**Hand-over after the visit to a builder of packing and pick-and-place machines**

They need a small AC servo motor with a built-in encoder for their short, fast axes. Volume is 100,000 a year.

- **Rating:** 200 W; 0.637 N m at 3000 rpm, 2.23 N m peak, 6000 rpm top speed. Their drive gives 200 V three-phase, 1.6 A rated and 5.8 A peak. The continuous rating applies on an aluminium plate of 250 x 250 x 6 mm, in air of 0 to 40 °C.
- **Feedback:** 1,048,576 counts a turn, serial over an RS-485 pair, 5 V supply, error below 1 arc minute. The encoder cable plugs in.
- **Smoothness:** cogging below 2% of rated torque.
- **Shaft load:** 245 N radial, 5 mm from the tip, with 74 N axial either way; 20,000 h of bearing life at 3000 rpm.
- **Mounting:** the standard 60 mm face. Pilot 50 h7 x 3 mm, four 5.5 mm holes on a 70 mm circle, plain shaft 14 h6 x 30 mm. M5 cap screws go in from the motor's side.
- **Room:** 90 mm behind the mounting face and 62 mm across. On one side the connections may reach 50 mm from the axis, but nothing may leave the square within 12 mm of the mounting face. Mass 1 kg at most.
- **Environment:** IP65, except at the shaft opening, which the machine covers. Insulation test 1500 V for one minute.
- **Service:** power leads get torn. A fitter must change one at the machine in five minutes with a screwdriver. The lead must stand a 60 N pull.
- **Cost:** 45 US dollars at the works.

We are a motor maker with our own winding, machining, grinding, press and assembly shops. Within a day's drive are suppliers for castings of all kinds, forgings, extrusions, sintered parts, plastics, rubber, sheet metal, springs, circuit boards, heat treatment and coating.

## Design

## What the shaft load and the drive ask

The radial load acts 25 mm in front of the mounting face. With bearing middles 6.5 and 54.8 mm behind it, the front bearing takes 245 x (1 + 31.5/48.3) = 405 N and the rear one 160 N.

The drive fixes the torque constant: 0.637/1.6 = 0.40 N m/A at rated load and 2.23/5.8 = 0.38 at peak, with a hot motor.

## Layout choices

| Question | Chosen | Alternative, and why it loses |
|---|---|---|
| Housing | One frame with flange, closed by a rear bracket | A separate front flange adds a joint, a seal and a second fit between front bearing and stator |
| Stator | Twelve single teeth, wound open, then closed to a ring | In a whole ring, a 2 mm needle path between coils costs about a quarter of the copper |
| Slots and poles | 12 and 10: 60 cogging steps a turn | 12 and 8 gives 24 larger steps |
| Power lead | Plug under a screwed hood | A lead potted into the motor makes a torn lead a scrapped motor |
| Frame blank | Die casting | Milling from bar takes some 12 minutes; at 40 dollars an hour that is 8 of our 45 |

The one-piece frame has a consequence: the front bearing must enter with the rotor, through the stator. A 6202 is 35 mm across, so the stator bore is 35.2 mm. Nothing can then clamp that bearing at the bottom of the frame. It floats against a wave washer of about 50 N, and the rear 6001 locates the shaft.

## Getting the torque out of 22.4 mm of iron

The rotor is 34.5 mm across its binding, which leaves a 0.35 mm air gap. Rated torque needs 637/17.25 = 37 N at the surface, or 15 kPa over 2430 mm².

Each tooth carries 72 turns of 0.4 mm wire. Over enamel they fill 11.5 of the coil's 14.3 mm², which only an open tooth allows. Four coils make a phase: 288 turns x 74 mm = 21.3 m, or about 3.0 ohms cold. Copper loss is 3 x 1.6² x 3.0 x 1.3 = 30 W hot.

I estimate 0.46 N m/A cold. At 100 °C that becomes 0.66 N m at 1.6 A and 2.27 N m at 5.8 A, both to be tested. At 6000 rpm the line voltage is 0.46/3 x 628 x 1.73 = 167 V before losses in the winding.

Cogging repeats every 6°. Two magnet rows offset by 3° cancel its main part. The poles stand 1.5° off the core's key, so turning one pack over gives the offset from one die.

Each 1.4 g magnet pulls outward with 0.0014 x 628² x 0.016 = 9 N at top speed. That puts about 8 MPa into the 0.15 mm glass binding, so the glue is not alone.

## Holding the stator and moving its heat

The frame is bored 55.93 mm for a 56 mm stator. At 200 °C the bore has grown 0.22 mm and drops over it. At 100 °C, with both parts hot, about 0.03 mm of grip remains. A dowel in one tooth's notch turns the connection ring's pads to the connector window.

Epoxy fills the slots and the front trough, carries heat to the flange and covers the highest live metal by 1 mm. Film liners pass the iron by 1.8 mm at each end.

## Shaft and bearings

Bending is highest at the front bearing: 245 x 31.5 / 332 mm³ = 23 MPa. Even trebled for the notch of the relief grooves, that is 70 MPa against some 300 MPa of fatigue strength in tempered C45, so the mounting standard and the bearings set the diameters.

The rear bearing sees 160 N radial and 74 + 50 = 124 N axial, an equivalent load of about 300 N. With C = 5.1 kN, life is 27,000 h. The front one reaches 37,000 h. A screwed retainer holds the rear outer ring against the bracket's lip, so pull and push both have a path.

## One arc minute from a 30 mm disc

The disc has 512 lines, interpolated 2048 times. On its 13 mm track radius, 0.02 mm of eccentricity, typical of a good fit, would cost 317 arc seconds. So no fit centres it. It has 0.2 mm of room on its hub and is moved to within 0.002 mm of the axis on the finished motor, then glued: 32 arc seconds.

A reflective sensor works from one side and hangs under the board, 1.1 mm from the disc. The board can therefore go on after the disc is glued.

## Lead, harness and seals

All four cores end in a keyed plug bedded in the hood, and two screws release the hood. A crimp ring on the lead lies in a pocket there. The pocket's wall takes a pull, its flanks a twist, and a saddle on the frame a push. The earth lug has its own screw on bare metal.

The encoder harness is 84 mm long, so the cover lifts 50 mm while it is plugged in. Stops set gasket squeeze: 1.0 to 0.8 mm at the cover and 1.5 to 1.15 mm at the hood.

## Pieces, materials and processes

| Piece | Material | Process, and what it asks |
|---|---|---|
| Frame, rear bracket | Aluminium A380 | Die-cast, turned, drilled, painted; draft, 0.4 mm of stock on turned faces |
| Stator and rotor sheets | Electrical steel M270-35A | Progressive dies; half-sheared interlocks, pierced in the last sheet |
| Shaft | Steel C45 | Turned, keyway milled, tempered, ground; relief at each shoulder |
| Cover, lead hood, end caps | PBT-GF30 V0 | Moulded; slides for side openings of cover and hood |
| Board support | PBT-GF30 | Moulded; crush ribs |
| Slot liners; labels | PET film | Die-cut; liners folded on fitting |
| Retainer | Steel DC01 | Stamped, countersunk, zinc plated |
| Encoder hub; balance ring | Aluminium 6061-T6; brass C360 | Turned |
| Connection ring, encoder board | FR4 | Printed boards |
| Gaskets; lead bush | NBR | Die-cut; moulded |
| Dust cap | TPE | Moulded |

Bearings, magnets, code disc, connectors, wave washer, O-rings and screws are bought.

## Order of assembly and service

1. Stack, line and wind each tooth; close the ring, weld its outside seams and solder the connection ring on.
2. Shrink the frame over it, fit the power socket and pot.
3. Fit earth lug and hood, with the lead made up on the bench.
4. Build the rotor and press the front bearing on, then the rear bearing in its bracket. Press the encoder hub on while the shaft's tip stands on an anvil: the 1.9 kN (friction 0.15 x 105 MPa x π x 8 x 4.8 mm) must not pass through the balls.
5. Lay the wave washer in, slide the rotor in and tighten four M3 screws.
6. Centre the disc; fit support, board, harness and cover.

## Check against the brief

| Target | Verdict |
|---|---|
| Torque, 6000 rpm | To be tested; peak margin is only 2% by estimate, and a shortfall means a longer stack |
| Continuous rating on the plate | To be tested |
| 20-bit serial feedback, 5 V, plug-in cable | To be tested: 512 x 2048 counts and a socket on the cover, but the board's chips for interpolation and RS-485 are still to be chosen |
| Error below 1 arc minute | To be tested; centring uses 32 of 60 arc seconds |
| Cogging | To be tested |
| Shaft load, 20,000 h | Met by calculation: 27,000 h; grease life to be tested |
| Mounting face, M5 access | Face and access met; 0.9 mm round an 8.5 mm screw head. Shaft end missed: 14 h6 over only 26.5 of 30 mm, relief groove included; the 15 mm journal must end at the face, not 3.5 mm in front |
| Length, width | Met: 80.1 and 60.3 mm, labels included |
| Connection side | Hood and dust cap met: 44 mm from the axis, starting 14 mm behind the face. Open: the encoder cable's plug isn't in the model yet and may stand 13 mm beyond its socket; the lead, drawn forward past the face, must be led rearward |
| Mass | Met: 0.9 kg |
| IP65, 1500 V | To be tested |
| Lead change, 60 N pull | To be tested |
| 45 dollars | Not costed; die casting and shared sheet dies serve it, but parts and shop time must be priced before release |

**Weak spots still open.** The frame wall is only about 1.6 mm at the corner channels beside the stator, and the shrink fit puts about 0.07/56 x 71 GPa = 89 MPa into it on average. The peak in the thin wall, with the tightest fit, cold and creep, must be worked out against A380's yield of about 160 MPa; if it is too high, fit or wall must change. Two screws cannot hold the hood flat, so its gasket must be soft, 40 Shore A; if it leaks, the hood must be stiffer. PET film, good for about 130 °C, limits the winding before its class F wire does; a hotter winding needs polyimide liners. The encoder board may reach 95 °C and needs parts rated for it.

design.py (build123d, millimetres) builds the pieces and their assembly, and ends with product, the parts list, where each made piece names the folder of its shop programs. Part 1 of 2:

FILE: design.py
"""AC servo motor, 200 W, 60 mm frame: 12 slots, 10 poles, 20-bit optical encoder.

Pieces are built with z along the shaft, rising toward the encoder, and x and y as seen from behind.
Names that end in _Z are stations along the shaft, measured from the flange face.
"""

import functools
import math

from build123d import *


# Body
SIDE = 60
LENGTH = 80
AXIS_HEIGHT = 44  # it lies on its dust cap and lead hood
FLAT = 19.5  # half the width of a side, between the corner channels
EDGE_R = 1.2
STOCK = 0.4  # on the turned faces of the castings
ROOT_R = 0.6  # inside corners of castings and mouldings
COARSE = {2: 0.4, 2.5: 0.45, 3: 0.5}
CLEARANCE = {2: 2.4, 2.5: 2.9, 3: 3.4}

# Standard mounting face of 60 mm servo motors: pilot 50 h7, 4 x M5 on PCD 70, shaft 14 h6 x 30
BOLT_CIRCLE, BOLT_HOLE, BOLT_HOLE_REAR = 70, 5.5, 6.4
PILOT_D, PILOT_H = 49.99, 3
SHAFT_END_D, SHAFT_END_L = 13.995, 30
CHANNEL_R = BOLT_CIRCLE / 2 * math.sqrt(0.5) - FLAT

# Frame
FLANGE_T, FLANGE_R, FLANGE_DRAFT = 6, 5, 2
FRAME_GROW, FRAME_DRAFT = 0.1, 0.5  # the draft is shared about the nominal size
CREASE_Z, CREASE_DRAFT = 44, 1.2
FRAME_END_Z = 51
FRAME_BORE = 55.93  # 0.14 clear of the stator at 200 C, and still tight at 100 C
FRONT_WALL_Z, FRONT_BOSS_R, FRONT_BOSS_Z = 3.2, 20.2, 10.4
FRONT_RIBS, FRONT_RIB_T, FRONT_RIB_H = 4, 2.6, 5.5  # they brace the boss and key the potting
CORE_DRAFT = 1.3
SHAFT_OPENING = 15.6
BODY_SCREW = (-15.8, 26.8)
BODY_THREAD, BODY_DRILL = 6.5, 7.6

# Bearings: bore, outside, width, outside of the inner ring, ball
FRONT_BEARING, FRONT_BEARING_Z = (15, 35, 11, 21.4, 5.95), 1
REAR_BEARING = (12, 28, 8, 17.1, 4.76)
FRONT_SEAT_D, REAR_SEAT_D = 35.02, 28.01  # within H7
SEAT_POSITION = 0.02  # each seat is fine-bored in one chucking with its register
BEARING_PROUD = 0.2  # the retainer grips the narrowest bearing in the deepest seat
REAR_BEARING_Z = FRAME_END_Z - BEARING_PROUD
WAVE_ID, WAVE_OD, WAVE_T, WAVE_H, WAVES = 28, 34.5, 0.4, 1.2, 3  # 50 N of preload

# Stator
SHEET, SHEETS, TEETH = 0.35, 64, 12
STACK = SHEETS * SHEET
STACK_END_Z = 39
STACK_Z = STACK_END_Z - STACK
STATOR_R, STATOR_BORE_R = 28, 17.6  # the front bearing passes through the bore
TOOTH_W, SHOE_X, YOKE_X, SHOE_ANGLE = 5, 18.8, 24.6, 11
TONGUE_AT, TONGUE_R, SEAM_R = 26.6, 0.55, 0.3
YOKE_NOTCH = (0.8, 2.55)  # depth and width; the frame's dowel runs in one of them
PEG_X, PEG_D, PEG_PLAY = 25.6, 1.3, 0.15
TOOTH_LOCKS, TOOTH_LOCK_D, LOCK_H = (20.2, 23.2), 1.4, 0.2  # half-sheared interlocks
LINER_T, LINER_SHOE_Y, LINER_YOKE_Y = 0.25, 4.7, 6.3
LINER_LAP, REBATE_H = 1.8, 2  # past each end of the iron, into the cap's rebate, which leaves room for a short stack
COIL_X0, COIL_X1, COIL_T0, COIL_T1 = SHOE_X + LINER_T, YOKE_X - LINER_T, 2.1, 3.3
COIL_W, WIRE_D = TOOTH_W + 2 * LINER_T, 0.45
BRIDGE_T, BRIDGE_R = REBATE_H + 0.7, 0.6
CAP_R0, CAP_R1, CAP_W0, CAP_W1 = 17.9, 26.6, 8.8, 12.2
CAP_INNER_H, CAP_H, CAP_SLOT_H = 5, 6.2, 5.4
PIN_X, PIN_Y, PIN_D, PIN_L, PIN_FOOT, PIN_COLLAR = 25.4, 2.8, 0.8, 5, 2.6, 1.5
RING_OD, RING_ID, RING_T, RING_HOLE = 54, 37, 1, 1
RING_Z = STACK_END_Z + CAP_H
PHASE_PADS, PHASE_PAD = [(x, -21) for x in (-5.6, 0, 5.6)], (2, 2.6)
POTTING_END_Z = STACK_END_Z + PIN_FOOT + PIN_L + 1  # 1 of resin over the highest live metal
POTTING_FLARE = (0.7, 2)  # it leads the front bearing into the bore

# Rotor
POLES, SKEW = 10, 3
CORE_R, CORE_BORE, RIB_W, RIB_H = 14.8, 16, 0.7, 0.4
CORE_LOCK_R, CORE_LOCK_D, CORE_LOCKS = 11.5, 2, 5
CORE_MIDDLE_Z = STACK_Z + STACK / 2
KEY_W, KEY_H, KEYWAY_W, KEYWAY_DEPTH = 2.9, 0.7, 3, 0.9
KEYWAY_Z = STACK_Z - 0.3
MAGNET_T, MAGNET_EDGE, MAGNET_ANGLE, MAGNET_L = 2.3, 0.9, 32.6, STACK / 2
WRAP_T = 0.15
BALANCE_BORE, BALANCE_OD, BALANCE_T, BALANCE_EDGE = 15.99, 26, 4, 0.3  # 0.04 tight on the core's seat
COLLAR_D, CORE_SEAT_D, NECK_D, STUB_D = 19, 16.03, 14, 8.03  # the stub is 0.03 tight in the encoder hub
FRONT_JOURNAL_D, REAR_JOURNAL_D = 15.005, 12.005  # k5
JOURNAL_Z, CORE_SEAT_END_Z, STUB_END_Z = -3.5, STACK_END_Z + BALANCE_T + 1, 65
COLLAR_Z = FRONT_BEARING_Z + FRONT_BEARING[2]
HUB_Z = REAR_BEARING_Z + REAR_BEARING[2]
STUB_Z = HUB_Z - 0.3
RELIEF_W, RELIEF_DEPTH, CENTRE_D = 1.3, 0.2, 3.6
SHAFT_THREAD, SHAFT_DRILL = 6.5, 8

BRACKET_T, BRACKET_DRAFT = 6.5, 2
SPIGOT_D, SPIGOT_H, SPIGOT_BORE_R = FRAME_BORE - 0.02, 3, 25.4
ORING_ID, ORING_CORD, GROOVE_D, GROOVE_W, GROOVE_AT = 54, 1, 54.4, 1.3, -2.1
BOSS_D, BOSS_TOP, LIP_D = 41, 10, 23.5
SEAT_DEPTH = REAR_BEARING[2] - BEARING_PROUD
HUB_WALL_R, RIBS, RIB_T, POCKET_DEPTH = 16.6, 6, 4.6, 4
RETAINER_T, RETAINER_ID, RETAINER_OD, RETAINER_EAR_R, RETAINER_BLEND = 2.5, 24, 33, 4.6, 3
RETAINER_SCREW_R, RETAINER_SCREW_ANGLE, COUNTERSINK_D, RETAINER_RELIEF = 17.3, 90, 5.6, 3
REGISTER_R, REGISTER_H = RETAINER_SCREW_R + RETAINER_EAR_R + 0.1, 1.2  # it centres the retainer by its ears
BRACKET_END_Z = FRAME_END_Z + BRACKET_T
BOSS_Z = FRAME_END_Z + BOSS_TOP

# Encoder
HUB_NOSE_D, HUB_BORE, HUB_BORE_DEPTH, HUB_FLANGE_D, HUB_FLANGE_T = 15, 8, 6.5, 18, 1.5
DISC_Z, DISC_OD, DISC_ID, DISC_T, TRACK_R = 66, 30, 12, 1, 13
DISC_SHIFT = 0.2  # room to push the disc's track onto the axis before its glue is cured
HUB_END_Z = 67.5
BOARD_Z, BOARD_D, BOARD_T, BOARD_EYE, BOARD_HOLE = 69, 42, 1.6, 7.5, 2.5
BOARD_SCREW_R, BOARD_SCREW_ANGLE = 18.3, 30
BOARD_THREAD, BOARD_DRILL = 5.1, 5.9
SUPPORT_WALL, SUPPORT_SKIRT, SUPPORT_RIM, SUPPORT_PLAY, POST_D = 1.6, 2, 1.2, 0.4, 4.8
SENSOR_AT, SENSOR_SIZE = (TRACK_R, 0), (4, 4, 0.9)
CRUSH_RIB_R = 0.5
HEADER_AT, HEADER_SIZE = (-12.5, -6), (7, 5.4, 3.1)
PLUG_SIZE, PLUG_OUT = (6, 5, 2.8), 2
HARNESS_D, HARNESS_LOOP_R, HARNESS_Z = 2.4, 15, 75

# Cover
GASKET_T, GASKET_GAP, GASKET_WEB = 1, 0.8, 3.1
COVER_Z = BRACKET_END_Z + GASKET_GAP
COVER_H = LENGTH - COVER_Z
COVER_WALL, COVER_DRAFT, COVER_EDGE_R = 2, 0.6, 0.7
COVER_SCREW = (16.6, 22.4)
RECESS_R, RECESS_DEPTH, RECESS_ANGLE = 3.7, 6.5, 38
HEAD_NOTCH_R, HEAD_NOTCH_DEPTH = 2.9, 2.2
STOP_R, DOWEL_SEAT_D, DOWEL_DEPTH = 2.2, 4.8, 0.5
COVER_THREAD, COVER_DRILL = 4.8, 5.6
KEY_PEG_AT, KEY_PEG_D, KEY_PEG_L, KEY_HOLE_DEPTH = (0, 25), 3, 5, 4.6  # turned the wrong way, the cover stands too high for its screws
# One corner, as (x, y, radius), of the cover's hollow and of the gasket's two edges; all pass inside the screws
ROOM = SIDE / 2 - COVER_WALL
ROOM_CORNER = [(ROOM, 11.2, 1), (22.2, 11.2, 4), (22.2, 18, 1.2), (13.1, 18.9, 3.3), (13.1, 25.9, 3), (17.5, 25.9, 0.9), (17.5, ROOM, 0.9)]
GASKET_OUTER = [(29.8, 12.7, 0.5), (23.7, 12.7, 3), (23.7, 19.4, 0.5), (21, 20.1, 1), (14.3, 20.1, 2.2), (14.3, 24.7, 2.2), (19.3, 24.7, 0.5), (19.3, 29.8, 1)]
GASKET_INNER = [(26.7, 9.6, 0.5), (20.6, 9.6, 5.5), (20.6, 17, 0.5), (11.2, 17, 5.3), (11.2, 26.7, 0.5)]
LABEL_T, LABEL_CORNER, LABEL_CORNER_R, LABEL_APEX_Y, LABEL_APEX_R = 0.1, (11.7, 6.2), 1.2, -4.9, 5.8
RATING_LABEL, RATING_LABEL_R, RATING_LABEL_Z = (30, 28), 1.5, 25

# Encoder socket and its dust cap
SOCKET_X, SOCKET_Z, SOCKET_PAD_Y = 6.5, 72.3, -31.2
DUST_CAP, DUST_CAP_R, DUST_CAP_H, DUST_CAP_SLANT, DUST_CAP_WALL = (19, 14), 3, 11, 15, 1.3
SOCKET, SOCKET_H, SOCKET_FOOT, SOCKET_TAIL, SOCKET_WINDOW = (16.5, 11.5), 5.5, 1.8, 2.5, 6.8  # the harness plug passes the window
SOCKET_SCREWS, SOCKET_PILOT_D, SOCKET_PILOT_L = [(-5.9, -3.4), (5.9, 3.4)], 1.75, 6.8
SOCKET_ORING_ID, SOCKET_GROOVE_DEPTH = 7.5, 0.78
BEAD_Z, BEAD_H, BEAD_W = 3, 0.35, 1  # holds the dust cap on

# Power connector and outlet of the lead
PAD, PAD_R, PAD_Y, PAD_Z, PAD_FLOOR_Y = (22.2, 36), 4, -32.5, 32.5, -30
PAD_INSIDE = (PAD[0] - 2 * GASKET_WEB, PAD[1] - 2 * GASKET_WEB)
EAR_X, EAR_R, EAR_T = 14.2, 3.2, 4.2
HOOD_THREAD, HOOD_DRILL = 5.6, 6.4
WINDOW, WINDOW_R, WINDOW_Z = (14.6, 3.4), 1.6, 45.7
BAR_Z, BAR_W = 33.3, 6.6  # across the pad, for the earth screw, the stator's dowel and the power socket's screw
EARTH_X, EARTH_BOSS_D, EARTH_BOSS_H, EARTH_WASHER = 4.4, 6, 0.9, (3.2, 7, 0.5)
LUG_D, LUG_T, LUG_L, BLADE_W, BLADE_H = 6, 0.8, 5, 2.8, 7.4  # flat tab 2.8 x 0.8, DIN 46244
STATOR_DOWEL_D, STATOR_DOWEL_L, STATOR_DOWEL_HOLE, STATOR_DOWEL_Y = 2.5, 6, 2.48, -27.4
POWER_Z, POWER_BODY, POWER_H, POWER_NOSE_Y = 43, (14, 7.8), 3, -27.4
POWER_MOUTH, POWER_MOUTH_DEPTH, POWER_PITCH, POWER_PIN_D, POWER_TAIL = (12, 5.8), 4.5, 4, 1, (1.2, 0.4)
POWER_SCREW_X, POWER_EAR_T = -4.5, 2
POWER_PLUG_Z, POWER_ENTRY_H, POWER_ENTRIES, POWER_POCKET_H = 36.5, 7, (-4.5, -1.5, 1.5, 4.5), 2  # U, V, W and earth enter its front face
HOOD_GASKET_T, HOOD_GAP = 1.5, 1.15  # NBR of 40 Shore A, soft enough for the two screws to squeeze it at the hood's ends
HOOD_Y = PAD_Y - HOOD_GAP
HOOD_H, HOOD_WALL = AXIS_HEIGHT + HOOD_Y, 1.6
HOOD_ROOF = HOOD_H - HOOD_WALL
HOOD_PEG_X, HOOD_PEG, HOOD_PEG_L = 4.2, (3.6, 1.3), HOOD_GAP + 0.8
LEAD_Z, LEAD_Y, CORE_WIRE_D, BUSH_HOLE, BUSH_SHANK, BUSH_LIP = 22.6, -38.1, 1.3, 6.8, 3.2, 1.3
LEAD_H, BUSH_X = HOOD_Y - LEAD_Y, -PAD[0] / 2
CLAMP_AF, CLAMP_L, CLAMP_X, CLAMP_PLAY, CLAMP_WALL = 7.5, 3, -5.1, 0.2, 1.3
CLAMP_STOP, CLAMP_STOP_Y = (2.6, 7.2), LEAD_Y + 1.5
CLAMP_STOP_X = CLAMP_X + CLAMP_L + CLAMP_PLAY
SHEATH_X = CLAMP_STOP_X + CLAMP_STOP[0]

# Power lead
LEAD_D = 5

UP = (Align.CENTER, Align.CENTER, Align.MIN)
DOWN = (Align.CENTER, Align.CENTER, Align.MAX)


def tan(degrees):
    return math.tan(math.radians(degrees))


def polar(radius, degrees):
    return radius * math.cos(math.radians(degrees)), radius * math.sin(math.radians(degrees))


def turned(point, degrees):
    return tuple(Vector(*point).rotate(Axis.Z, degrees))[:2]


BOLTS = [polar(BOLT_CIRCLE / 2, 45 + 90 * k) for k in range(4)]
BODY_SCREWS = [turned(BODY_SCREW, 90 * k) for k in range(4)]
COVER_SCREWS = [turned(COVER_SCREW, 90 * k) for k in range(4)]
COVER_DOWELS = COVER_SCREWS[::2]
RETAINER_SCREWS = [polar(RETAINER_SCREW_R, RETAINER_SCREW_ANGLE + 120 * k) for k in range(3)]
BOARD_SCREWS = [polar(BOARD_SCREW_R, BOARD_SCREW_ANGLE + 120 * k) for k in range(3)]
TOOTH_ANGLES = [360 / TEETH * k - 90 for k in range(TEETH)]
CAP_PINS = [(PIN_X, -PIN_Y), (PIN_X, PIN_Y)]
COIL_PINS = [turned(pin, angle) for angle in TOOTH_ANGLES for pin in CAP_PINS]
CORE_LOCK_SPOTS = [polar(CORE_LOCK_R, 360 / CORE_LOCKS * (k + 0.5)) for k in range(CORE_LOCKS)]
HOOD_SCREWS = [(-EAR_X, 0), (EAR_X, 0)]


# ---------------------------------------------------------------- shared sketches and features

def underside(x, y, z):
    """A plane that looks out of the connector side; its y runs along the shaft."""
    return Plane((x, y, z), x_dir=(1, 0, 0), z_dir=(0, -1, 0))


def along_lead(x):
    """A plane that looks along the power lead, out of the hood."""
    return Plane((x, LEAD_Y, LEAD_Z), x_dir=(0, 1, 0), z_dir=(-1, 0, 0))


def polygon(corners, plane=Plane.XY):
    """A face through (x, y) corners; a third figure rounds the corner."""
    with BuildSketch(plane) as face:
        Polygon(*[c[:2] for c in corners], align=None)
        for x, y, radius in (c for c in corners if len(c) == 3):
            fillet(face.vertices().sort_by_distance((x, y, 0))[0], radius)
    return face.sketch


def section(*corners):
    """A half section through the axis, from (radius, z) corners."""
    return polygon(corners, Plane.XZ)


def pinwheel(corner):
    """The same corner four times round."""
    return [(*turned((x, y), 90 * k), radius) for k in range(4) for x, y, radius in corner]


def drafted(sketch, amount, angle, edge_r=0):
    """A sketch extruded with walls that lean in by the angle, and its far edges rounded."""
    prisms = []
    for face in sketch.faces():
        base = Plane(face)
        with BuildPart() as prism:
            extrude(face, amount)
            draft(prism.faces().filter_by(lambda f: abs(f.normal_at().dot(base.z_dir)) < 0.5), base, math.copysign(angle, amount))
            if edge_r:
                fillet(prism.faces().sort_by(Axis(base.origin, base.z_dir * amount))[-1].edges(), edge_r)
        prisms.append(prism.part)
    return prisms


def tapped_hole(size, thread, drill, point=118):
    """What drill and tap take out, from z = 0 downward."""
    core = (size - COARSE[size]) / 2
    with BuildPart() as hole:
        revolve(section((0, 0), (size / 2, 0), (size / 2, -thread), (core, -thread), (core, -drill), (0, -drill - core * tan(90 - point / 2))))
    return hole.part


def body_outline(z, grow=0):
    """The square with its four corner channels."""
    with BuildSketch(Plane.XY.offset(z)) as outline:
        Rectangle(SIDE + 2 * grow, SIDE + 2 * grow)
        with GridLocations(2 * (FLAT + grow + 10), 2 * (FLAT + grow + 10), 2, 2):
            RectangleRounded(20, 20, CHANNEL_R - grow, mode=Mode.SUBTRACT)
        fillet([v for v in outline.vertices() if max(abs(v.X), abs(v.Y)) > SIDE / 2 - 0.1], EDGE_R)
    return outline.sketch


def pad_outline(plane, grow=0):
    """The lead hood's foot, with an ear for each screw."""
    with BuildSketch(plane) as outline:
        RectangleRounded(PAD[0] + 2 * grow, PAD[1] + 2 * grow, PAD_R + grow)
        SlotCenterToCenter(2 * EAR_X, 2 * (EAR_R + grow))
        fillet([v for v in outline.vertices() if abs(v.Y) < 2 * EAR_R and abs(v.X) < EAR_X - 1], 1.5)
    return outline.sketch


def rounded(plane, width, height, radius):
    with BuildSketch(plane) as face:
        RectangleRounded(width, height, radius)
    return face.sketch


# ---------------------------------------------------------------- frame

def cast_bore_r(z):
    return FRAME_BORE / 2 - 0.25 - (FRAME_END_Z + STOCK - z) * tan(CORE_DRAFT)


FRAME_TROUGH = [(FRONT_BOSS_R, FRONT_BOSS_Z, 0.8), (FRONT_BOSS_R + 0.5, FRONT_WALL_Z, 1.5), (cast_bore_r(FRONT_WALL_Z), FRONT_WALL_Z, 1.5)]


def front_ribs():
    """Across the trough round the front bearing's boss."""
    with BuildSketch(Plane.XY.offset(FRONT_WALL_Z - 0.5)) as ribs:
        with PolarLocations((FRONT_BOSS_R + STATOR_R - 1) / 2, FRONT_RIBS):
            Rectangle(STATOR_R + 1.5 - FRONT_BOSS_R, FRONT_RIB_T)
    return drafted(ribs.sketch, FRONT_RIB_H + 0.5, 3, ROOT_R)


def clamp_stop():
    """A saddle on the pad that stands behind the lead's clamp and takes a push on the lead."""
    with BuildPart() as stop:
        add(drafted(rounded(underside(CLAMP_STOP_X + CLAMP_STOP[0] / 2, PAD_FLOOR_Y, LEAD_Z), *CLAMP_STOP, ROOT_R), PAD_FLOOR_Y - CLAMP_STOP_Y, 2))
        with Locations(along_lead(0)):
            Cylinder(LEAD_D / 2 + CLAMP_PLAY, PAD[0], mode=Mode.SUBTRACT)
    return stop.part


@functools.cache
def frame_casting():
    end, seat = FRAME_END_Z + STOCK, FRONT_SEAT_D / 2 - 0.25
    with BuildPart() as casting:
        add(drafted(rounded(Plane.XY.offset(FLANGE_T), SIDE + 2 * FRAME_GROW, SIDE + 2 * FRAME_GROW, FLANGE_R), -FLANGE_T - STOCK, FLANGE_DRAFT))
        add(drafted(body_outline(FLANGE_T, FRAME_GROW), CREASE_Z - FLANGE_T, FRAME_DRAFT))
        add(drafted(casting.faces().sort_by(Axis.Z)[-1], end - CREASE_Z, CREASE_DRAFT))
        # Pilot, with a ring cored out of its face
        face, rim = -PILOT_H - STOCK, PILOT_D / 2 + STOCK
        revolve(section((0, 0), (0, face), (19, face), (19.4, -0.8, 0.8), (22, -0.8, 0.8), (22.4, face),
                        (rim - 0.1, face), (rim + 0.1, -STOCK, ROOT_R), (rim + 1, -STOCK), (rim + 1, 0)))
        # Pad for the lead hood, cored out on both sides of its bar
        foot = underside(0, 1 - SIDE / 2, PAD_Z)
        add(drafted(pad_outline(foot, 0.2), foot.origin.Y - PAD_Y, 3))
        with BuildSketch(underside(0, PAD_Y, PAD_Z), mode=Mode.PRIVATE) as recess:
            Rectangle(*PAD_INSIDE)
            with Locations((0, BAR_Z - PAD_Z)):
                Rectangle(PAD[0], BAR_W, mode=Mode.SUBTRACT)
            fillet(recess.vertices(), 1)
        add(drafted(recess.sketch, PAD_Y - PAD_FLOOR_Y, 6, ROOT_R), mode=Mode.SUBTRACT)
        with Locations(underside(EARTH_X, PAD_Y, BAR_Z)):
            Cone(EARTH_BOSS_D / 2, EARTH_BOSS_D / 2 - 0.1, EARTH_BOSS_H + STOCK, align=UP)
        add(clamp_stop())
        # Room for the stator, and the front bearing's boss
        revolve(section((0, STOCK), (seat - 0.6, STOCK, 0.8), (seat, FRONT_BOSS_Z), *FRAME_TROUGH, (cast_bore_r(end), end), (0, end)), mode=Mode.SUBTRACT)
        add(front_ribs())
        with Locations((0, 0, STOCK)):
            Cone(SHAFT_OPENING / 2 - 0.6, SHAFT_OPENING / 2 - 0.25, PILOT_H + 2 * STOCK, align=DOWN, mode=Mode.SUBTRACT)
        with Locations((0, 0, FLANGE_T)), Locations(*BOLTS):  # cored leads, with a flared mouth
            Cone(BOLT_HOLE / 2 - 0.5, BOLT_HOLE / 2 - 0.15, FLANGE_T + STOCK, align=DOWN, mode=Mode.SUBTRACT)
            Cone(BOLT_HOLE / 2 - 0.3, BOLT_HOLE_REAR / 2, 2, align=DOWN, mode=Mode.SUBTRACT)
    return casting.part


# Turned contours as (radius, z), each with its lead-in
FRAME_PILOT = [(PILOT_D / 2 - 0.4, -PILOT_H), (PILOT_D / 2, 0.4 - PILOT_H), (PILOT_D / 2, 0)]
FRAME_STATOR_SEAT = [(FRAME_BORE / 2 + 0.35, FRAME_END_Z), (FRAME_BORE / 2, FRAME_END_Z - 0.9), (FRAME_BORE / 2, STACK_Z + RELIEF_W),
                     (FRAME_BORE / 2 + RELIEF_DEPTH, STACK_Z + RELIEF_W / 2), (FRAME_BORE / 2 + RELIEF_DEPTH, STACK_Z)]
FRAME_BEARING_SEAT = [(FRONT_SEAT_D / 2 + 0.4, FRONT_BOSS_Z), (FRONT_SEAT_D / 2, FRONT_BOSS_Z - 0.7), (FRONT_SEAT_D / 2, 0), (SHAFT_OPENING / 2, 0), (SHAFT_OPENING / 2, -PILOT_H)]


EARTH = underside(EARTH_X, PAD_Y - EARTH_BOSS_H, BAR_Z).location


def make_frame():
    with BuildPart() as frame:
        add(frame_casting())
        revolve(section((0, -LENGTH), (0, -PILOT_H), *FRAME_PILOT, (SIDE, 0), (SIDE, -LENGTH)), mode=Mode.SUBTRACT)
        revolve(section((0, LENGTH), (SIDE, LENGTH), (SIDE, FRAME_END_Z), *FRAME_STATOR_SEAT, (0, STACK_Z)), mode=Mode.SUBTRACT)
        revolve(section((0, FRONT_BOSS_Z), *FRAME_BEARING_SEAT, (0, -PILOT_H)), mode=Mode.SUBTRACT)
        with Locations((0, 0, FLANGE_T)), Locations(*BOLTS):
            Hole(BOLT_HOLE / 2, FLANGE_T)
        with Locations((0, 0, FRAME_END_Z)), Locations(*BODY_SCREWS):
            add(tapped_hole(3, BODY_THREAD, BODY_DRILL), mode=Mode.SUBTRACT)
        # Window for the power socket, the hood's threads and the holes in the bar
        extrude(rounded(underside(0, PAD_Y, WINDOW_Z), *WINDOW, WINDOW_R), -7, mode=Mode.SUBTRACT)
        with Locations(underside(0, PAD_Y, PAD_Z)), Locations(*HOOD_SCREWS):
            add(tapped_hole(2.5, HOOD_THREAD, HOOD_DRILL), mode=Mode.SUBTRACT)
        for x, diameter in ((POWER_SCREW_X, 2.5), (0, STATOR_DOWEL_HOLE)):
            with Locations(underside(x, PAD_Y, BAR_Z)):
                Cylinder(diameter / 2, 7, align=DOWN, mode=Mode.SUBTRACT)
        # The earth seat is milled flat and masked from the paint
        with Locations(EARTH):
            Cylinder(EARTH_BOSS_D / 2, 2 * STOCK, align=UP, mode=Mode.SUBTRACT)
            Hole(3 / 2, 8)
    return frame.part


def make_rating_label():
    with BuildPart() as label:
        extrude(rounded(Plane.XY, *RATING_LABEL, RATING_LABEL_R), LABEL_T)
    return label.part


# ---------------------------------------------------------------- stator

def tooth_outline():
    """One T: a tooth along x with its shoe and a twelfth of the yoke."""
    half = 180 / TEETH
    with BuildSketch() as tee:
        Circle(STATOR_R)
        Circle(STATOR_BORE_R, mode=Mode.SUBTRACT)
        flank = [polar(STATOR_BORE_R - 1, SHOE_ANGLE), (SHOE_X, SHOE_X * tan(SHOE_ANGLE), 0.2), (SHOE_X, TOOTH_W / 2, 0.3), (YOKE_X, TOOTH_W / 2, 0.3),
                 (YOKE_X, YOKE_X * tan(half)), polar(STATOR_R + 2, half)]
        add(polygon([(x, -y, *r) for x, y, *r in flank] + flank[::-1]), mode=Mode.INTERSECT)
        with Locations(polar(TONGUE_AT, half)):
            Circle(TONGUE_R)
        with Locations(polar(TONGUE_AT, -half)):
            Circle(TONGUE_R + 0.02, mode=Mode.SUBTRACT)
        with Locations(polar(STATOR_R, half), polar(STATOR_R, -half)):  # keeps the weld's bead under the seat
            Circle(SEAM_R, mode=Mode.SUBTRACT)
        with Locations((STATOR_R, 0)):  # for the winding machine's gripper and the frame's dowel
            RectangleRounded(2 * YOKE_NOTCH[0], YOKE_NOTCH[1], 0.2, mode=Mode.SUBTRACT)
        with Locations((PEG_X, 0)):
            Circle(PEG_D / 2, mode=Mode.SUBTRACT)
    return tee.sketch


def make_stator_lamination():
    with BuildPart() as lamination:
        extrude(tooth_outline(), SHEET)
        with Locations(*[(x, 0) for x in TOOTH_LOCKS]):
            Cylinder(TOOTH_LOCK_D / 2, SHEET + LOCK_H, align=UP)
            Cylinder(TOOTH_LOCK_D / 2, LOCK_H, align=UP, mode=Mode.SUBTRACT)
    return lamination.part


def make_stator_end_sheet():
    """Its interlocks are pierced through: it parts one pack from the next in the die, and leaves the pack's face flat."""
    with BuildPart() as sheet:
        extrude(tooth_outline(), SHEET)
        with Locations(*[(x, 0) for x in TOOTH_LOCKS]):
            Hole(TOOTH_LOCK_D / 2)
    return sheet.part


def make_slot_liner():
    """A channel of film along one side of a tooth. It stands past the iron at both ends: 2 of creepage from the wire, which the resin then seals."""
    y0, y1 = TOOTH_W / 2, TOOTH_W / 2 + LINER_T
    with BuildPart() as liner:
        extrude(polygon([(SHOE_X, LINER_SHOE_Y), (SHOE_X, y0, 2 * LINER_T), (YOKE_X, y0, 2 * LINER_T), (YOKE_X, LINER_YOKE_Y),
                         (COIL_X1, LINER_YOKE_Y), (COIL_X1, y1, LINER_T), (COIL_X0, y1, LINER_T), (COIL_X0, LINER_SHOE_Y)]), STACK / 2 + LINER_LAP, both=True)
    return liner.part


def cap_cheeks(x0, x1, z=0):
    """The inner and the outer wall of an end cap, which leave x0 to x1 free for the coil."""
    with BuildSketch(Plane.XY.offset(z)) as cheeks:
        Circle(CAP_R1)
        Circle(CAP_R0, mode=Mode.SUBTRACT)
        with BuildSketch(mode=Mode.INTERSECT):
            with Locations((x0, 0)):
                Rectangle(4, CAP_W0, align=(Align.MAX, Align.CENTER))
            with Locations((x1, 0)):
                Rectangle(4, CAP_W1, align=(Align.MIN, Align.CENTER))
    return cheeks.sketch.faces().sort_by(Axis.X)


def make_end_cap():
    """Its foot has the tooth's section and stands inside the ends of the liners; bridge and cheeks overhang them."""
    middle = (COIL_X0 + COIL_X1) / 2
    with BuildPart() as cap:
        with Locations((middle, 0, REBATE_H)):
            Box(COIL_X1 - COIL_X0 + 1, COIL_W, BRIDGE_T - REBATE_H, align=UP)
        fillet(cap.edges().filter_by(Axis.X).group_by(Axis.Z)[-1], BRIDGE_R)
        inner, outer = cap_cheeks(COIL_X0, COIL_X1, REBATE_H)
        add(drafted(inner, CAP_INNER_H - REBATE_H, 0.7) + drafted(outer, CAP_H - REBATE_H, 0.7))
        fillet([e for e in cap.edges(Select.NEW) if REBATE_H + 0.01 < e.center().Z], ROOT_R / 2)
        with BuildSketch() as foot:
            add(cap_cheeks(SHOE_X, YOKE_X))
            with Locations((middle, 0)):
                Rectangle(YOKE_X - SHOE_X + 1, TOOTH_W)
            fillet([v for v in foot.vertices() if math.isclose(abs(v.Y), TOOTH_W / 2)], ROOT_R / 2)
        extrude(amount=REBATE_H)
        add(drafted(rounded(Plane((middle, 0, 0)), COIL_X1 - COIL_X0 - 0.6, TOOTH_W - 2.4, ROOT_R), BRIDGE_T - 1.2, 2), mode=Mode.SUBTRACT)
        with Locations((PEG_X, 0)):
            Cylinder((PEG_D - PEG_PLAY) / 2, 4 * SHEET, align=DOWN)  # locates the cap until the winding holds it
        with Locations((0, 0, CAP_H)), Locations(*CAP_PINS):
            Box(4, 2, CAP_H - CAP_SLOT_H, align=DOWN, mode=Mode.SUBTRACT)
            Hole((PIN_D - 0.01) / 2, CAP_H - PIN_FOOT)
    return cap.part


def coil_outline(x, build):
    """The winding's outline round the tooth and its caps, at that distance from the axis."""
    return rounded(Plane.YZ.offset(x), COIL_W + 2 * build, STACK + 2 * (BRIDGE_T + build), BRIDGE_R + build)


def coil_lump():
    with BuildPart() as lump:
        loft([coil_outline(COIL_X0, COIL_T0), coil_outline(COIL_X1, COIL_T1)], ruled=True)
    return lump.part


def coil_tails():
    """Both ends of the wire, each wrapped round its pin."""
    with BuildPart() as tails:
        with Locations((0, 0, STACK / 2 + CAP_SLOT_H + WIRE_D / 2)), Locations(*CAP_PINS):
            Box(2.4, WIRE_D, WIRE_D, align=(Align.MAX, Align.CENTER, Align.CENTER))
            Cylinder(PIN_D / 2 + WIRE_D, WIRE_D)
            Cylinder(PIN_D / 2, WIRE_D, mode=Mode.SUBTRACT)
    return tails.part


def make_coil():
    """72 turns."""
    with BuildPart() as coil:
        add(coil_lump())
        extrude(coil_outline(COIL_X0, 0), COIL_X1 - COIL_X0, mode=Mode.SUBTRACT)
        chamfer([edge for face in coil.faces().filter_by(Axis.X) for edge in face.inner_wires()[0].edges()], ROOT_R / 2)
        add(coil_tails())
    return coil.part


def make_terminal_pin():
    """Its collar lies between the wire's wrap and the connection ring; the barbs on its foot are left off"""
    with BuildPart() as pin:
        Cylinder(PIN_D / 2, PIN_L, align=UP)
        chamfer(pin.edges().filter_by(GeomType.CIRCLE), 0.15)
        with Locations((0, 0, CAP_H - PIN_FOOT)):
            Cylinder(PIN_COLLAR / 2, CAP_H - CAP_SLOT_H - WIRE_D, align=DOWN)
    return pin.part


def make_connection_ring():
    with BuildPart() as board:
        with BuildSketch():
            Circle(RING_OD / 2)
            Circle(RING_ID / 2, mode=Mode.SUBTRACT)
            with Locations(*COIL_PINS):
                Circle(RING_HOLE / 2, mode=Mode.SUBTRACT)
        extrude(amount=RING_T)
    return board.part


def wound_tooth():
    """The room that a tooth takes with its liners, caps and coil, about its middle; resin fills the fine gaps between them too"""
    with BuildPart() as tooth:
        liner = [(SHOE_X, LINER_SHOE_Y), (COIL_X0 + 0.1, LINER_SHOE_Y), (COIL_X1 - 0.1, TOOTH_W / 2), (COIL_X1 - 0.1, LINER_YOKE_Y), (YOKE_X, LINER_YOKE_Y)]
        shoe = [polar(STATOR_BORE_R - 1, SHOE_ANGLE), (SHOE_X, SHOE_X * tan(SHOE_ANGLE))]
        for flank, lap in ((liner, LINER_LAP), (shoe, 0)):
            extrude(polygon([(x, -y) for x, y in flank] + flank[::-1]), STACK / 2 + lap, both=True)
        add([coil_lump(), coil_tails()])
        for cheek, height in zip(cap_cheeks(COIL_X0 + 0.1, COIL_X1 - 0.1), (CAP_INNER_H, CAP_H)):
            extrude(cheek, STACK / 2 + height, both=True)
    return tooth.part


def make_potting():
    """Epoxy, cast under vacuum round a flared mandrel with the flange down. It fills the front trough and the slots,
    ties the coil ends to the frame, and buries pins, wraps, connection ring and socket tails: no live metal stands in air."""
    bore, (flare, flare_l) = FRAME_BORE / 2, POTTING_FLARE
    with BuildPart() as potting:
        revolve(section((STATOR_BORE_R, FRONT_BOSS_Z), *FRAME_TROUGH, (cast_bore_r(STACK_Z), STACK_Z), (bore, STACK_Z), (bore, POTTING_END_Z),
                        (STATOR_BORE_R + flare, POTTING_END_Z), (STATOR_BORE_R, POTTING_END_Z - flare_l)))
        add(front_ribs(), mode=Mode.SUBTRACT)
        with BuildSketch(Plane.XY.offset(STACK_Z)):  # the yoke
            Circle(STATOR_R + 1)
            RegularPolygon(YOKE_X, TEETH, major_radius=False, rotation=180 / TEETH, mode=Mode.SUBTRACT)
        extrude(amount=STACK, mode=Mode.SUBTRACT)
        with Locations((0, 0, CORE_MIDDLE_Z)), PolarLocations(0, TEETH):
            add(wound_tooth(), mode=Mode.SUBTRACT)
        with Locations((0, 0, RING_Z)):
            add(make_ring(RING_ID, RING_OD, RING_T), mode=Mode.SUBTRACT)
            with Locations(*COIL_PINS):
                Cylinder(PIN_D / 2, PIN_FOOT + PIN_L - CAP_H, align=UP, mode=Mode.SUBTRACT)
        with Locations(POWER):
            add(power_nose(), mode=Mode.SUBTRACT)
    return potting.part


# ---------------------------------------------------------------- power connector and lead outlet

POWER = underside(0, PAD_Y, POWER_Z).location
POWER_PINS = [(POWER_PITCH * k, 0) for k in (-1, 0, 1)]
BLADE_AT = (EARTH_X, BAR_Z + LUG_L - LUG_T / 2 - POWER_Z)


def power_nose():
    """The part of the power socket that plugs the frame's window, and its three tails, which lie on the connection ring's pads."""
    depth = POWER_NOSE_Y - PAD_Y
    with BuildPart() as nose:
        extrude(rounded(Plane((0, WINDOW_Z - POWER_Z, -depth)), WINDOW[0] - 0.1, WINDOW[1] - 0.1, WINDOW_R - 0.05), depth)
        for x, y in PHASE_PADS:
            with Locations((x, RING_Z + RING_T + POWER_TAIL[1] / 2 - POWER_Z, -depth)):
                Box(*POWER_TAIL, y + 1 - POWER_NOSE_Y, align=DOWN)
    return nose.part


def power_mouth(z, play=0):
    """One corner is cut, as a key."""
    x, y = (size / 2 - play for size in POWER_MOUTH)
    return polygon([(-x, -y, 0.6), (x, -y, 0.6), (x, y - 1.5), (x - 1.5, y), (-x, y, 0.6)], Plane.XY.offset(z))


def make_power_socket():
    with BuildPart() as socket:
        extrude(rounded(Plane.XY.offset(PAD_Y - PAD_FLOOR_Y), *POWER_BODY, WINDOW_R), POWER_H + PAD_FLOOR_Y - PAD_Y)
        add(power_nose())
        with BuildSketch():
            with Locations((POWER_SCREW_X, (BAR_Z - POWER_Z) / 2)):
                SlotCenterToCenter(POWER_Z - BAR_Z, 4.8, rotation=90)
            with Locations((POWER_SCREW_X, BAR_Z - POWER_Z)):
                Circle(CLEARANCE[2.5] / 2, mode=Mode.SUBTRACT)
        extrude(amount=POWER_EAR_T)
        with Locations(BLADE_AT):  # a fork that keeps the earth lug from turning
            with Locations((0, 1)):
                Box(BLADE_W + 2, 3.2, POWER_H, align=UP)
            Box(BLADE_W + 0.2, LUG_T + 0.6, POWER_H, align=UP, mode=Mode.SUBTRACT)
        extrude(power_mouth(POWER_H), -POWER_MOUTH_DEPTH, mode=Mode.SUBTRACT)
        with Locations((0, 0, POWER_H - POWER_MOUTH_DEPTH)), Locations(*POWER_PINS):
            Cylinder(POWER_PIN_D / 2, POWER_MOUTH_DEPTH - 0.8, align=UP)
    return socket.part


def power_plug_outline(plane, grow=0):
    """Seen from the hood, about the middle of the socket."""
    length = POWER_Z + POWER_BODY[1] / 2 - POWER_PLUG_Z
    return rounded(Plane(plane.origin + Vector(0, (POWER_BODY[1] - length) / 2)), POWER_BODY[0] + 2 * grow, length + 2 * grow, 0.6 + grow)


def make_power_plug():
    """Three phase contacts, and a receptacle for the earth lug's blade, which makes first."""
    face, tip = POWER_H + 0.1, POWER_H - POWER_MOUTH_DEPTH + 0.3
    with BuildPart() as plug:
        extrude(power_mouth(tip, 0.1), face - tip)
        chamfer(plug.edges().group_by(Axis.Z)[0], 0.4)
        extrude(power_plug_outline(Plane.XY.offset(face)), HOOD_GAP + HOOD_ROOF - face)
        with Locations((0, 0, tip)), Locations(*POWER_PINS):
            Cylinder(POWER_PIN_D / 2, face - tip, align=UP, mode=Mode.SUBTRACT)
        with Locations((*BLADE_AT, face)):
            Box(BLADE_W + 0.2, LUG_T, EARTH_BOSS_H + BLADE_H + 0.3 - face, align=UP, mode=Mode.SUBTRACT)
        with Locations(Plane.XZ.offset(POWER_Z - POWER_PLUG_Z)), Locations(*[(x, POWER_ENTRY_H) for x in POWER_ENTRIES]):
            Hole(CORE_WIRE_D / 2 + 0.1, 0.6)
    return plug.part


def make_earth_lug():
    """An eye under the earth screw, with a blade that stands up into the power plug."""
    with BuildPart() as lug:
        Cylinder(LUG_D / 2, LUG_T, align=UP)
        bent = [(0, 0), (LUG_L, 0, LUG_T + 0.4), (LUG_L, BLADE_H), (LUG_L - LUG_T, BLADE_H), (LUG_L - LUG_T, LUG_T, 0.4), (0, LUG_T)]
        extrude(polygon(bent, Plane.YZ), BLADE_W / 2, both=True)
        chamfer(lug.edges().group_by(Axis.Z)[-1], 0.25)
        Hole(EARTH_WASHER[0] / 2)
    return lug.part


def hood_room():
    return drafted(rounded(Plane.XY, *PAD_INSIDE, 1), HOOD_ROOF, 1, ROOT_R)


def make_lead_hood():
    lead, roof = LEAD_Z - PAD_Z, Plane.XY.offset(HOOD_ROOF + 0.2)
    with BuildPart() as hood:
        add(drafted(rounded(Plane.XY, PAD_INSIDE[0] + 2 * HOOD_WALL, PAD_INSIDE[1] + 2 * HOOD_WALL, 1 + HOOD_WALL), HOOD_H, 1, 2))
        add(drafted(pad_outline(Plane.XY), EAR_T, 1))
        fillet(hood.faces().filter_by(Plane.XY).sort_by(Axis.Z)[1].inner_wires()[0].edges(), ROOT_R)
        add(drafted(rounded(Plane((BUSH_X + 3, lead, 0)), 6, BUSH_HOLE + 4, 1.5), HOOD_H, 0.6))  # boss for the bush
        add(hood_room(), mode=Mode.SUBTRACT)
        # Pocket for the lead's clamp: its flanks take a twist, its slotted wall a pull
        flank, lip, wall, mouth = (CLAMP_AF + CLAMP_PLAY) / 2, BUSH_HOLE / 2 + 0.7, CLAMP_X - CLAMP_WALL, CLAMP_X + CLAMP_L
        side, outer = -PAD_INSIDE[0] / 2 - 0.4, lip + CLAMP_WALL
        pocket = [(side, lip), (wall, lip), (wall, -outer), (mouth, -outer), (mouth, -flank), (CLAMP_X, -flank), (CLAMP_X, flank), (mouth, flank), (mouth, outer), (side, outer)]
        add(drafted(polygon([(x, lead + y) for x, y in pocket], roof), 0.6 - HOOD_ROOF, 0.6))
        slot = LEAD_D / 2 + CLAMP_PLAY
        notch = [(lead - slot - 0.2, 0), (lead + slot + 0.2, 0), (lead + slot, LEAD_H + slot, slot - 0.1), (lead - slot, LEAD_H + slot, slot - 0.1)]
        extrude(polygon(notch, Plane.YZ.offset(CLAMP_X - CLAMP_WALL / 2)), CLAMP_WALL / 2 + 0.1, both=True, mode=Mode.SUBTRACT)
        # Seat for the power plug
        seat = Plane((0, POWER_Z - PAD_Z, HOOD_ROOF - POWER_POCKET_H))
        extrude(power_plug_outline(seat, 1.3), POWER_POCKET_H + 0.2)
        extrude(power_plug_outline(seat, 0.05), POWER_POCKET_H, mode=Mode.SUBTRACT)
        # A rib that ends in a peg, which locates hood and gasket on the pad
        end = -PAD_INSIDE[1] / 2
        add(drafted(rounded(Plane((HOOD_PEG_X, end + 0.4, roof.origin.Z)), HOOD_PEG[0] + 0.3, 2 * HOOD_PEG[1], 0.4), -roof.origin.Z, 0.6))
        add(drafted(rounded(Plane((HOOD_PEG_X, end + HOOD_PEG[1] / 2 + 0.2, 0)), *HOOD_PEG, 0.4), -HOOD_PEG_L, 3))
        with Locations(Plane.YZ.offset(BUSH_X)), Locations((lead, LEAD_H)):
            Cylinder(BUSH_HOLE / 2, BUSH_SHANK + 0.3, align=UP, mode=Mode.SUBTRACT)
        with Locations(*HOOD_SCREWS):
            Cylinder(EAR_R - 0.5, HOOD_GAP, align=DOWN)  # stops that limit the gasket's squeeze
            Hole(CLEARANCE[2.5] / 2)
    return hood.part


def make_hood_gasket():
    with BuildPart() as gasket:
        with BuildSketch():
            RectangleRounded(*PAD, PAD_R)
            RectangleRounded(*PAD_INSIDE, 1, mode=Mode.SUBTRACT)
        extrude(amount=HOOD_GASKET_T)
    return gasket.part


def make_lead_bush():
    """Squeezed into the hood, it seals the lead; sealant lies in its groove, and its inner lip keeps it in."""
    bore, shank, lip = LEAD_D / 2, BUSH_HOLE / 2 + 0.2, BUSH_HOLE / 2 + 0.5
    with BuildPart() as bush:
        revolve(section((bore, -BUSH_SHANK - BUSH_LIP), (shank - 0.3, -BUSH_SHANK - BUSH_LIP), (lip, -BUSH_SHANK - 0.4), (lip, -BUSH_SHANK), (shank, -BUSH_SHANK),
                        (shank, -1.9), (shank - 0.2, -1.6), (shank, -1.3), (shank, 0), (4.3, 0), (4.3, 1.5, 0.5), (3.8, 1.5), (3.4, 5), (bore, 5)))
    return bush.part


def make_lead_clamp():
    """A ring as the die has crimped it: a hexagon outside, and 0.2 a side into the lead's sheath."""
    with BuildPart() as clamp:
        with BuildSketch() as ring:
            RegularPolygon(CLAMP_AF / 2, 6, major_radius=False)
            fillet(ring.vertices(), 0.5)
            Circle(LEAD_D / 2 - 0.2, mode=Mode.SUBTRACT)
        extrude(amount=CLAMP_L)
    return clamp.part


# ---------------------------------------------------------------- rotor

# Seats of the shaft: diameter, shoulder, free end, lead-in; all are ground, with a relief at the shoulder
SHAFT_SEATS = [(SHAFT_END_D, JOURNAL_Z, -SHAFT_END_L, 0.5), (FRONT_JOURNAL_D, COLLAR_Z, JOURNAL_Z, 0.4),
               (CORE_SEAT_D, STACK_Z, CORE_SEAT_END_Z, 0.5), (REAR_JOURNAL_D, REAR_BEARING_Z, STUB_Z, 0.4), (STUB_D, STUB_Z, STUB_END_Z, 0.4)]


def make_shaft():
    with BuildPart() as shaft:
        for diameter, z0, z1 in ((COLLAR_D, COLLAR_Z, STACK_Z), (NECK_D, CORE_SEAT_END_Z, REAR_BEARING_Z)):
            revolve(section((0, z0), (diameter / 2, z0), (diameter / 2, z1), (0, z1)))
        for diameter, shoulder, end, lead in SHAFT_SEATS:
            r, way = diameter / 2, math.copysign(1, end - shoulder)
            relief = shoulder + way * RELIEF_W
            revolve(section((0, shoulder), (r - RELIEF_DEPTH, shoulder), (r - RELIEF_DEPTH, relief), (r, relief), (r, end - way * lead), (r - lead, end), (0, end)))
        with BuildSketch(Plane.YZ.offset(CORE_BORE / 2 - KEYWAY_DEPTH)), Locations((0, (KEYWAY_Z + CORE_SEAT_END_Z) / 2)):
            SlotCenterToCenter(CORE_SEAT_END_Z - KEYWAY_Z, KEYWAY_W, rotation=90)
        extrude(amount=COLLAR_D, mode=Mode.SUBTRACT)
        with Locations((0, 0, STUB_END_Z)):
            add(tapped_hole(3, SHAFT_THREAD, SHAFT_DRILL), mode=Mode.SUBTRACT)
        for z, way in ((-SHAFT_END_L, 1), (STUB_END_Z, -1)):  # centres, for grinding
            revolve(section((0, z), (CENTRE_D / 2, z), (0, z + way * CENTRE_D / 2 / tan(30))), mode=Mode.SUBTRACT)
    return shaft.part


def core_outline():
    """The poles stand half the skew off the key, so a pack that is turned over gives the second row its offset."""
    with BuildSketch() as core:
        Circle(CORE_R)
        with PolarLocations(CORE_R, POLES, 180 / POLES + SKEW / 2):  # ribs that space the magnets
            Rectangle(2 * RIB_H, RIB_W)
        Circle(CORE_BORE / 2, mode=Mode.SUBTRACT)
        with Locations((CORE_BORE / 2, 0)):
            Rectangle(2 * KEY_H, KEY_W)
    return core.sketch


def make_rotor_lamination():
    with BuildPart() as lamination:
        extrude(core_outline(), SHEET)
        with Locations(*CORE_LOCK_SPOTS):
            Cylinder(CORE_LOCK_D / 2, SHEET + LOCK_H, align=UP)
            Cylinder(CORE_LOCK_D / 2, LOCK_H, align=UP, mode=Mode.SUBTRACT)
    return lamination.part


def make_rotor_end_sheet():
    """Its pierced holes take the last interlocks, so that the shaft's collar and the balance ring bear on a flat face."""
    with BuildPart() as sheet:
        extrude(core_outline(), SHEET)
        with Locations(*CORE_LOCK_SPOTS):
            Hole(CORE_LOCK_D / 2)
    return sheet.part

def make_magnet():
    """Thinner at its edges, for a sine-shaped field. The wrap leaves an air gap of 0.35."""
    half = MAGNET_ANGLE / 2
    with BuildPart() as magnet:
        with BuildSketch():
            with BuildLine():
                back = ThreePointArc(polar(CORE_R, -half), (CORE_R, 0), polar(CORE_R, half))
                crown = ThreePointArc(polar(CORE_R + MAGNET_EDGE, -half), (CORE_R + MAGNET_T, 0), polar(CORE_R + MAGNET_EDGE, half))
                Line(back @ 0, crown @ 0)
                Line(back @ 1, crown @ 1)
            make_face()
        extrude(amount=MAGNET_L)
    return magnet.part


def make_ring(inside, outside, height):
    with BuildPart() as ring:
        Cylinder(outside / 2, height, align=UP)
        Hole(inside / 2)
    return ring.part


def make_balance_ring():
    """It holds the core against the shaft's collar. The spots that are drilled in balancing are left off"""
    with BuildPart() as ring:
        add(make_ring(BALANCE_BORE, BALANCE_OD, BALANCE_T))
        chamfer(ring.edges().group_by(Axis.Z)[0], BALANCE_EDGE)
    return ring.part


def make_magnet_wrap():
    return make_ring(2 * (CORE_R + MAGNET_T), 2 * (CORE_R + MAGNET_T + WRAP_T), 2 * MAGNET_L)


def make_inner_ring(bore, outside, width, land, ball):
    with BuildPart() as ring:
        add(make_ring(bore, land, width))
        with Locations((0, 0, width / 2)):
            Torus((bore + outside) / 4, ball / 2 + 0.03, mode=Mode.SUBTRACT)
    return ring.part


def make_outer_ring(bore, outside, width, land, ball):
    r0, r1, rim = land / 2 + 0.3, outside / 2, outside / 2 - 0.1 * (outside - bore)
    with BuildPart() as ring:
        revolve(section((r0, 0.3), (rim, 0.3), (rim, 0), (r1, 0, 0.4), (r1, width, 0.4), (rim, width), (rim, width - 0.3), (r0, width - 0.3)))
        with Locations((0, 0, width / 2)):
            Torus((bore + outside) / 4, ball / 2)
    return ring.part


def make_wave_washer():
    swing = (WAVE_H - WAVE_T) / 2
    rims = [Edge.make_spline([Vector(*polar(d / 2, a), swing * (1 + math.cos(math.radians(WAVES * a)))) for a in range(0, 360, 10)], periodic=True) for d in (WAVE_ID, WAVE_OD)]
    with BuildPart() as washer:
        add(Solid.extrude(Face.make_surface_from_curves(*rims), (0, 0, WAVE_T)))
    return washer.part


# ---------------------------------------------------------------- rear bracket

def pockets(z, inner, outer):
    """Six sectors between the bracket's ribs; each rib carries a screw."""
    with BuildSketch(Plane.XY.offset(z)) as sectors:
        Circle(outer)
        Circle(inner, mode=Mode.SUBTRACT)
        with PolarLocations(20, RIBS, BOARD_SCREW_ANGLE):
            Rectangle(20, RIB_T, mode=Mode.SUBTRACT)
        fillet(sectors.vertices(), 1.1)
    return sectors.sketch


@functools.cache
def bracket_casting():
    rim, tip, boss, top = SPIGOT_D / 2 + STOCK, -SPIGOT_H - STOCK, BOSS_D / 2 + STOCK, BOSS_TOP + STOCK
    seat, floor, ledge = REAR_SEAT_D / 2 - 0.25, SEAT_DEPTH - STOCK, -REGISTER_H - STOCK
    with BuildPart() as casting:
        add(drafted(body_outline(BRACKET_T), -BRACKET_T - STOCK, BRACKET_DRAFT))
        revolve(section((REGISTER_R - 0.6, 0), (REGISTER_R - 0.3, ledge), (SPIGOT_BORE_R, ledge), (SPIGOT_BORE_R + 0.2, tip),
                        (rim - 0.1, tip), (rim + 0.1, -STOCK, ROOT_R), (rim + 1, -STOCK), (rim + 1, 0)))
        revolve(section((0, 0), (boss + 1, 0), (boss + 1, BRACKET_T), (boss + 0.1, BRACKET_T, ROOT_R), (boss - 0.1, top), (0, top)))
        revolve(section((0, -STOCK), (seat, -STOCK), (seat - 0.5, floor, 0.8), (LIP_D / 2 - 0.3, floor), (LIP_D / 2 - 0.6, top), (0, top)), mode=Mode.SUBTRACT)
        add(drafted(pockets(ledge, HUB_WALL_R, SPIGOT_BORE_R - 0.2), POCKET_DEPTH - ledge, 5, ROOT_R), mode=Mode.SUBTRACT)
        add(drafted(pockets(top, HUB_WALL_R - 0.6, BOSS_D / 2 - 1.7), BRACKET_T - top, 5, ROOT_R), mode=Mode.SUBTRACT)
    return casting.part


BRACKET_BOSS = [(BOSS_D / 2 - 0.4, BOSS_TOP), (BOSS_D / 2, BOSS_TOP - 0.4), (BOSS_D / 2, BRACKET_T)]
BRACKET_SPIGOT = [(SPIGOT_D / 2 - 0.3, -SPIGOT_H), (SPIGOT_D / 2, 0.3 - SPIGOT_H), (SPIGOT_D / 2, 0)]
BRACKET_WELL = [(SPIGOT_BORE_R + 0.5, -SPIGOT_H), (SPIGOT_BORE_R + 0.5, -REGISTER_H), (REGISTER_R + 0.4, -REGISTER_H), (REGISTER_R, 0.4 - REGISTER_H), (REGISTER_R, 0)]
BRACKET_SEAT = [(REAR_SEAT_D / 2 + 0.4, 0), (REAR_SEAT_D / 2, 0.6), (REAR_SEAT_D / 2, SEAT_DEPTH), (LIP_D / 2, SEAT_DEPTH), (LIP_D / 2, BOSS_TOP)]


def make_rear_bracket():
    with BuildPart() as bracket:
        add(bracket_casting())
        revolve(section((0, SIDE), (0, BOSS_TOP), *BRACKET_BOSS, (SIDE, BRACKET_T), (SIDE, SIDE)), mode=Mode.SUBTRACT)
        revolve(section((0, -SIDE), (0, -SPIGOT_H), *BRACKET_SPIGOT, (SIDE, 0), (SIDE, -SIDE)), mode=Mode.SUBTRACT)
        revolve(section((0, -SPIGOT_H), *BRACKET_WELL, *BRACKET_SEAT, (0, BOSS_TOP)), mode=Mode.SUBTRACT)
        revolve(section((GROOVE_D / 2, GROOVE_AT), (SIDE, GROOVE_AT), (SIDE, GROOVE_AT + GROOVE_W), (GROOVE_D / 2, GROOVE_AT + GROOVE_W)), mode=Mode.SUBTRACT)
        with Locations((0, 0, BRACKET_T)):
            with Locations(*BODY_SCREWS):
                Hole(CLEARANCE[3] / 2)
            with Locations(*COVER_SCREWS):
                add(tapped_hole(2.5, COVER_THREAD, COVER_DRILL, 180), mode=Mode.SUBTRACT)
            with Locations(*COVER_DOWELS):
                Hole(DOWEL_SEAT_D / 2, DOWEL_DEPTH)
            with Locations(KEY_PEG_AT):
                Hole(CLEARANCE[2.5] / 2, KEY_HOLE_DEPTH)
        with Locations((0, 0, BOSS_TOP)):
            with Locations(*RETAINER_SCREWS):  # tapped through, from a relief
                CounterBoreHole(2.5 / 2, CLEARANCE[2.5] / 2, RETAINER_RELIEF)
            with Locations(*BOARD_SCREWS):
                add(tapped_hole(2, BOARD_THREAD, BOARD_DRILL), mode=Mode.SUBTRACT)
    return bracket.part


def make_o_ring(bore):
    with BuildPart() as ring:
        Torus((bore + ORING_CORD) / 2, ORING_CORD / 2)
    return ring.part


def make_bearing_retainer():
    with BuildPart() as retainer:
        with BuildSketch() as plate:
            Circle(RETAINER_OD / 2)
            with Locations(*RETAINER_SCREWS):
                Circle(RETAINER_EAR_R)
            fillet([v for v in plate.vertices() if any(math.isclose(math.dist((v.X, v.Y), s), RETAINER_EAR_R) for s in RETAINER_SCREWS)
                    and math.isclose(math.hypot(v.X, v.Y), RETAINER_OD / 2)], RETAINER_BLEND)
            Circle(RETAINER_ID / 2, mode=Mode.SUBTRACT)
        extrude(amount=RETAINER_T)
        with Locations((0, 0, RETAINER_T)), Locations(*RETAINER_SCREWS):
            CounterSinkHole(CLEARANCE[2.5] / 2, COUNTERSINK_D / 2, counter_sink_angle=90)
    return retainer.part


# ---------------------------------------------------------------- encoder

HUB_SEAT, HUB_L, HUB_PILOT_D = DISC_Z - HUB_Z, HUB_END_Z - HUB_Z, DISC_ID - 2 * DISC_SHIFT
HUB_BACK = [(HUB_NOSE_D / 2 - 0.3, 0), (HUB_NOSE_D / 2, 0.3), (HUB_NOSE_D / 2, HUB_SEAT - HUB_FLANGE_T), (HUB_FLANGE_D / 2, HUB_SEAT - HUB_FLANGE_T), (HUB_FLANGE_D / 2, HUB_SEAT)]
HUB_PILOT = [(HUB_PILOT_D / 2 - 0.3, HUB_L), (HUB_PILOT_D / 2, HUB_L - 0.3), (HUB_PILOT_D / 2, HUB_SEAT)]
HUB_SOCKET = [(HUB_BORE / 2 + 0.3, 0), (HUB_BORE / 2, 0.3), (HUB_BORE / 2, HUB_BORE_DEPTH), (CLEARANCE[3] / 2, HUB_BORE_DEPTH)]


def make_encoder_hub():
    """Pressed on the shaft, with its nose clamping the rear bearing's inner ring. The disc is bonded to its flange; the stub in the disc's bore centres nothing."""
    with BuildPart() as hub:
        revolve(section(*HUB_BACK, *HUB_PILOT[::-1], (CLEARANCE[3] / 2, HUB_L), *HUB_SOCKET[::-1]))
    return hub.part


def make_code_disc():
    with BuildPart() as disc:
        add(make_ring(DISC_ID, DISC_OD, DISC_T))
        chamfer(disc.edges().filter_by(GeomType.CIRCLE), 0.2)
    return disc.part


def crush_rib(length):
    """Tapered at its free end; drawn as crushed"""
    with BuildPart() as rib:
        revolve(section((0, 0), (CRUSH_RIB_R, 0), (CRUSH_RIB_R, 0.6 * length), (CRUSH_RIB_R / 3, length), (0, length)))
    return rib.part


def make_board_support():
    """A ring round the disc. Three crush ribs centre its skirt on the bracket's turned boss, and three more the board in its rim, without play."""
    height, post, inner = BOARD_Z - BOSS_Z, POST_D / 2, BOSS_D / 2 + SUPPORT_PLAY / 2
    outer, rim, lean = inner + SUPPORT_WALL, BOARD_D / 2 + SUPPORT_PLAY / 2, height * tan(0.7)
    with BuildPart() as support:
        revolve(section((inner + 0.3, -SUPPORT_SKIRT), (outer - 0.05, -SUPPORT_SKIRT), (outer, 0), (outer - lean, height + SUPPORT_RIM), (rim + 0.05, height + SUPPORT_RIM),
                        (rim, height), (inner + lean, height), (inner, 0), (inner, 0.5 - SUPPORT_SKIRT)))
        with PolarLocations(BOARD_SCREW_R, 3, BOARD_SCREW_ANGLE):
            flank = [(-post, post, post - 0.2), (post - 0.1, post, 1), (post - 0.1, post + 1.5), (post + 0.6, post + 1.5)]
            add(drafted(polygon([(x, -y, *r) for x, y, *r in flank] + flank[::-1]), height, 0.7))
            Cone(BOARD_HOLE / 2, BOARD_HOLE / 2 + 0.1, height, align=UP, mode=Mode.SUBTRACT)
        for diameter, z, length in ((BOSS_D, 0, 0.5 - SUPPORT_SKIRT), (BOARD_D, height, SUPPORT_RIM - 0.1)):
            with PolarLocations(diameter / 2 + CRUSH_RIB_R, 3, BOARD_SCREW_ANGLE), Locations((0, 0, z)):
                add(crush_rib(length))
    return support.part


def make_encoder_board():
    with BuildPart() as board:
        with BuildSketch():
            Circle(BOARD_D / 2)
            Circle(BOARD_EYE / 2, mode=Mode.SUBTRACT)
            with Locations(*BOARD_SCREWS):
                Circle(BOARD_HOLE / 2, mode=Mode.SUBTRACT)
        extrude(amount=BOARD_T)
    return board.part
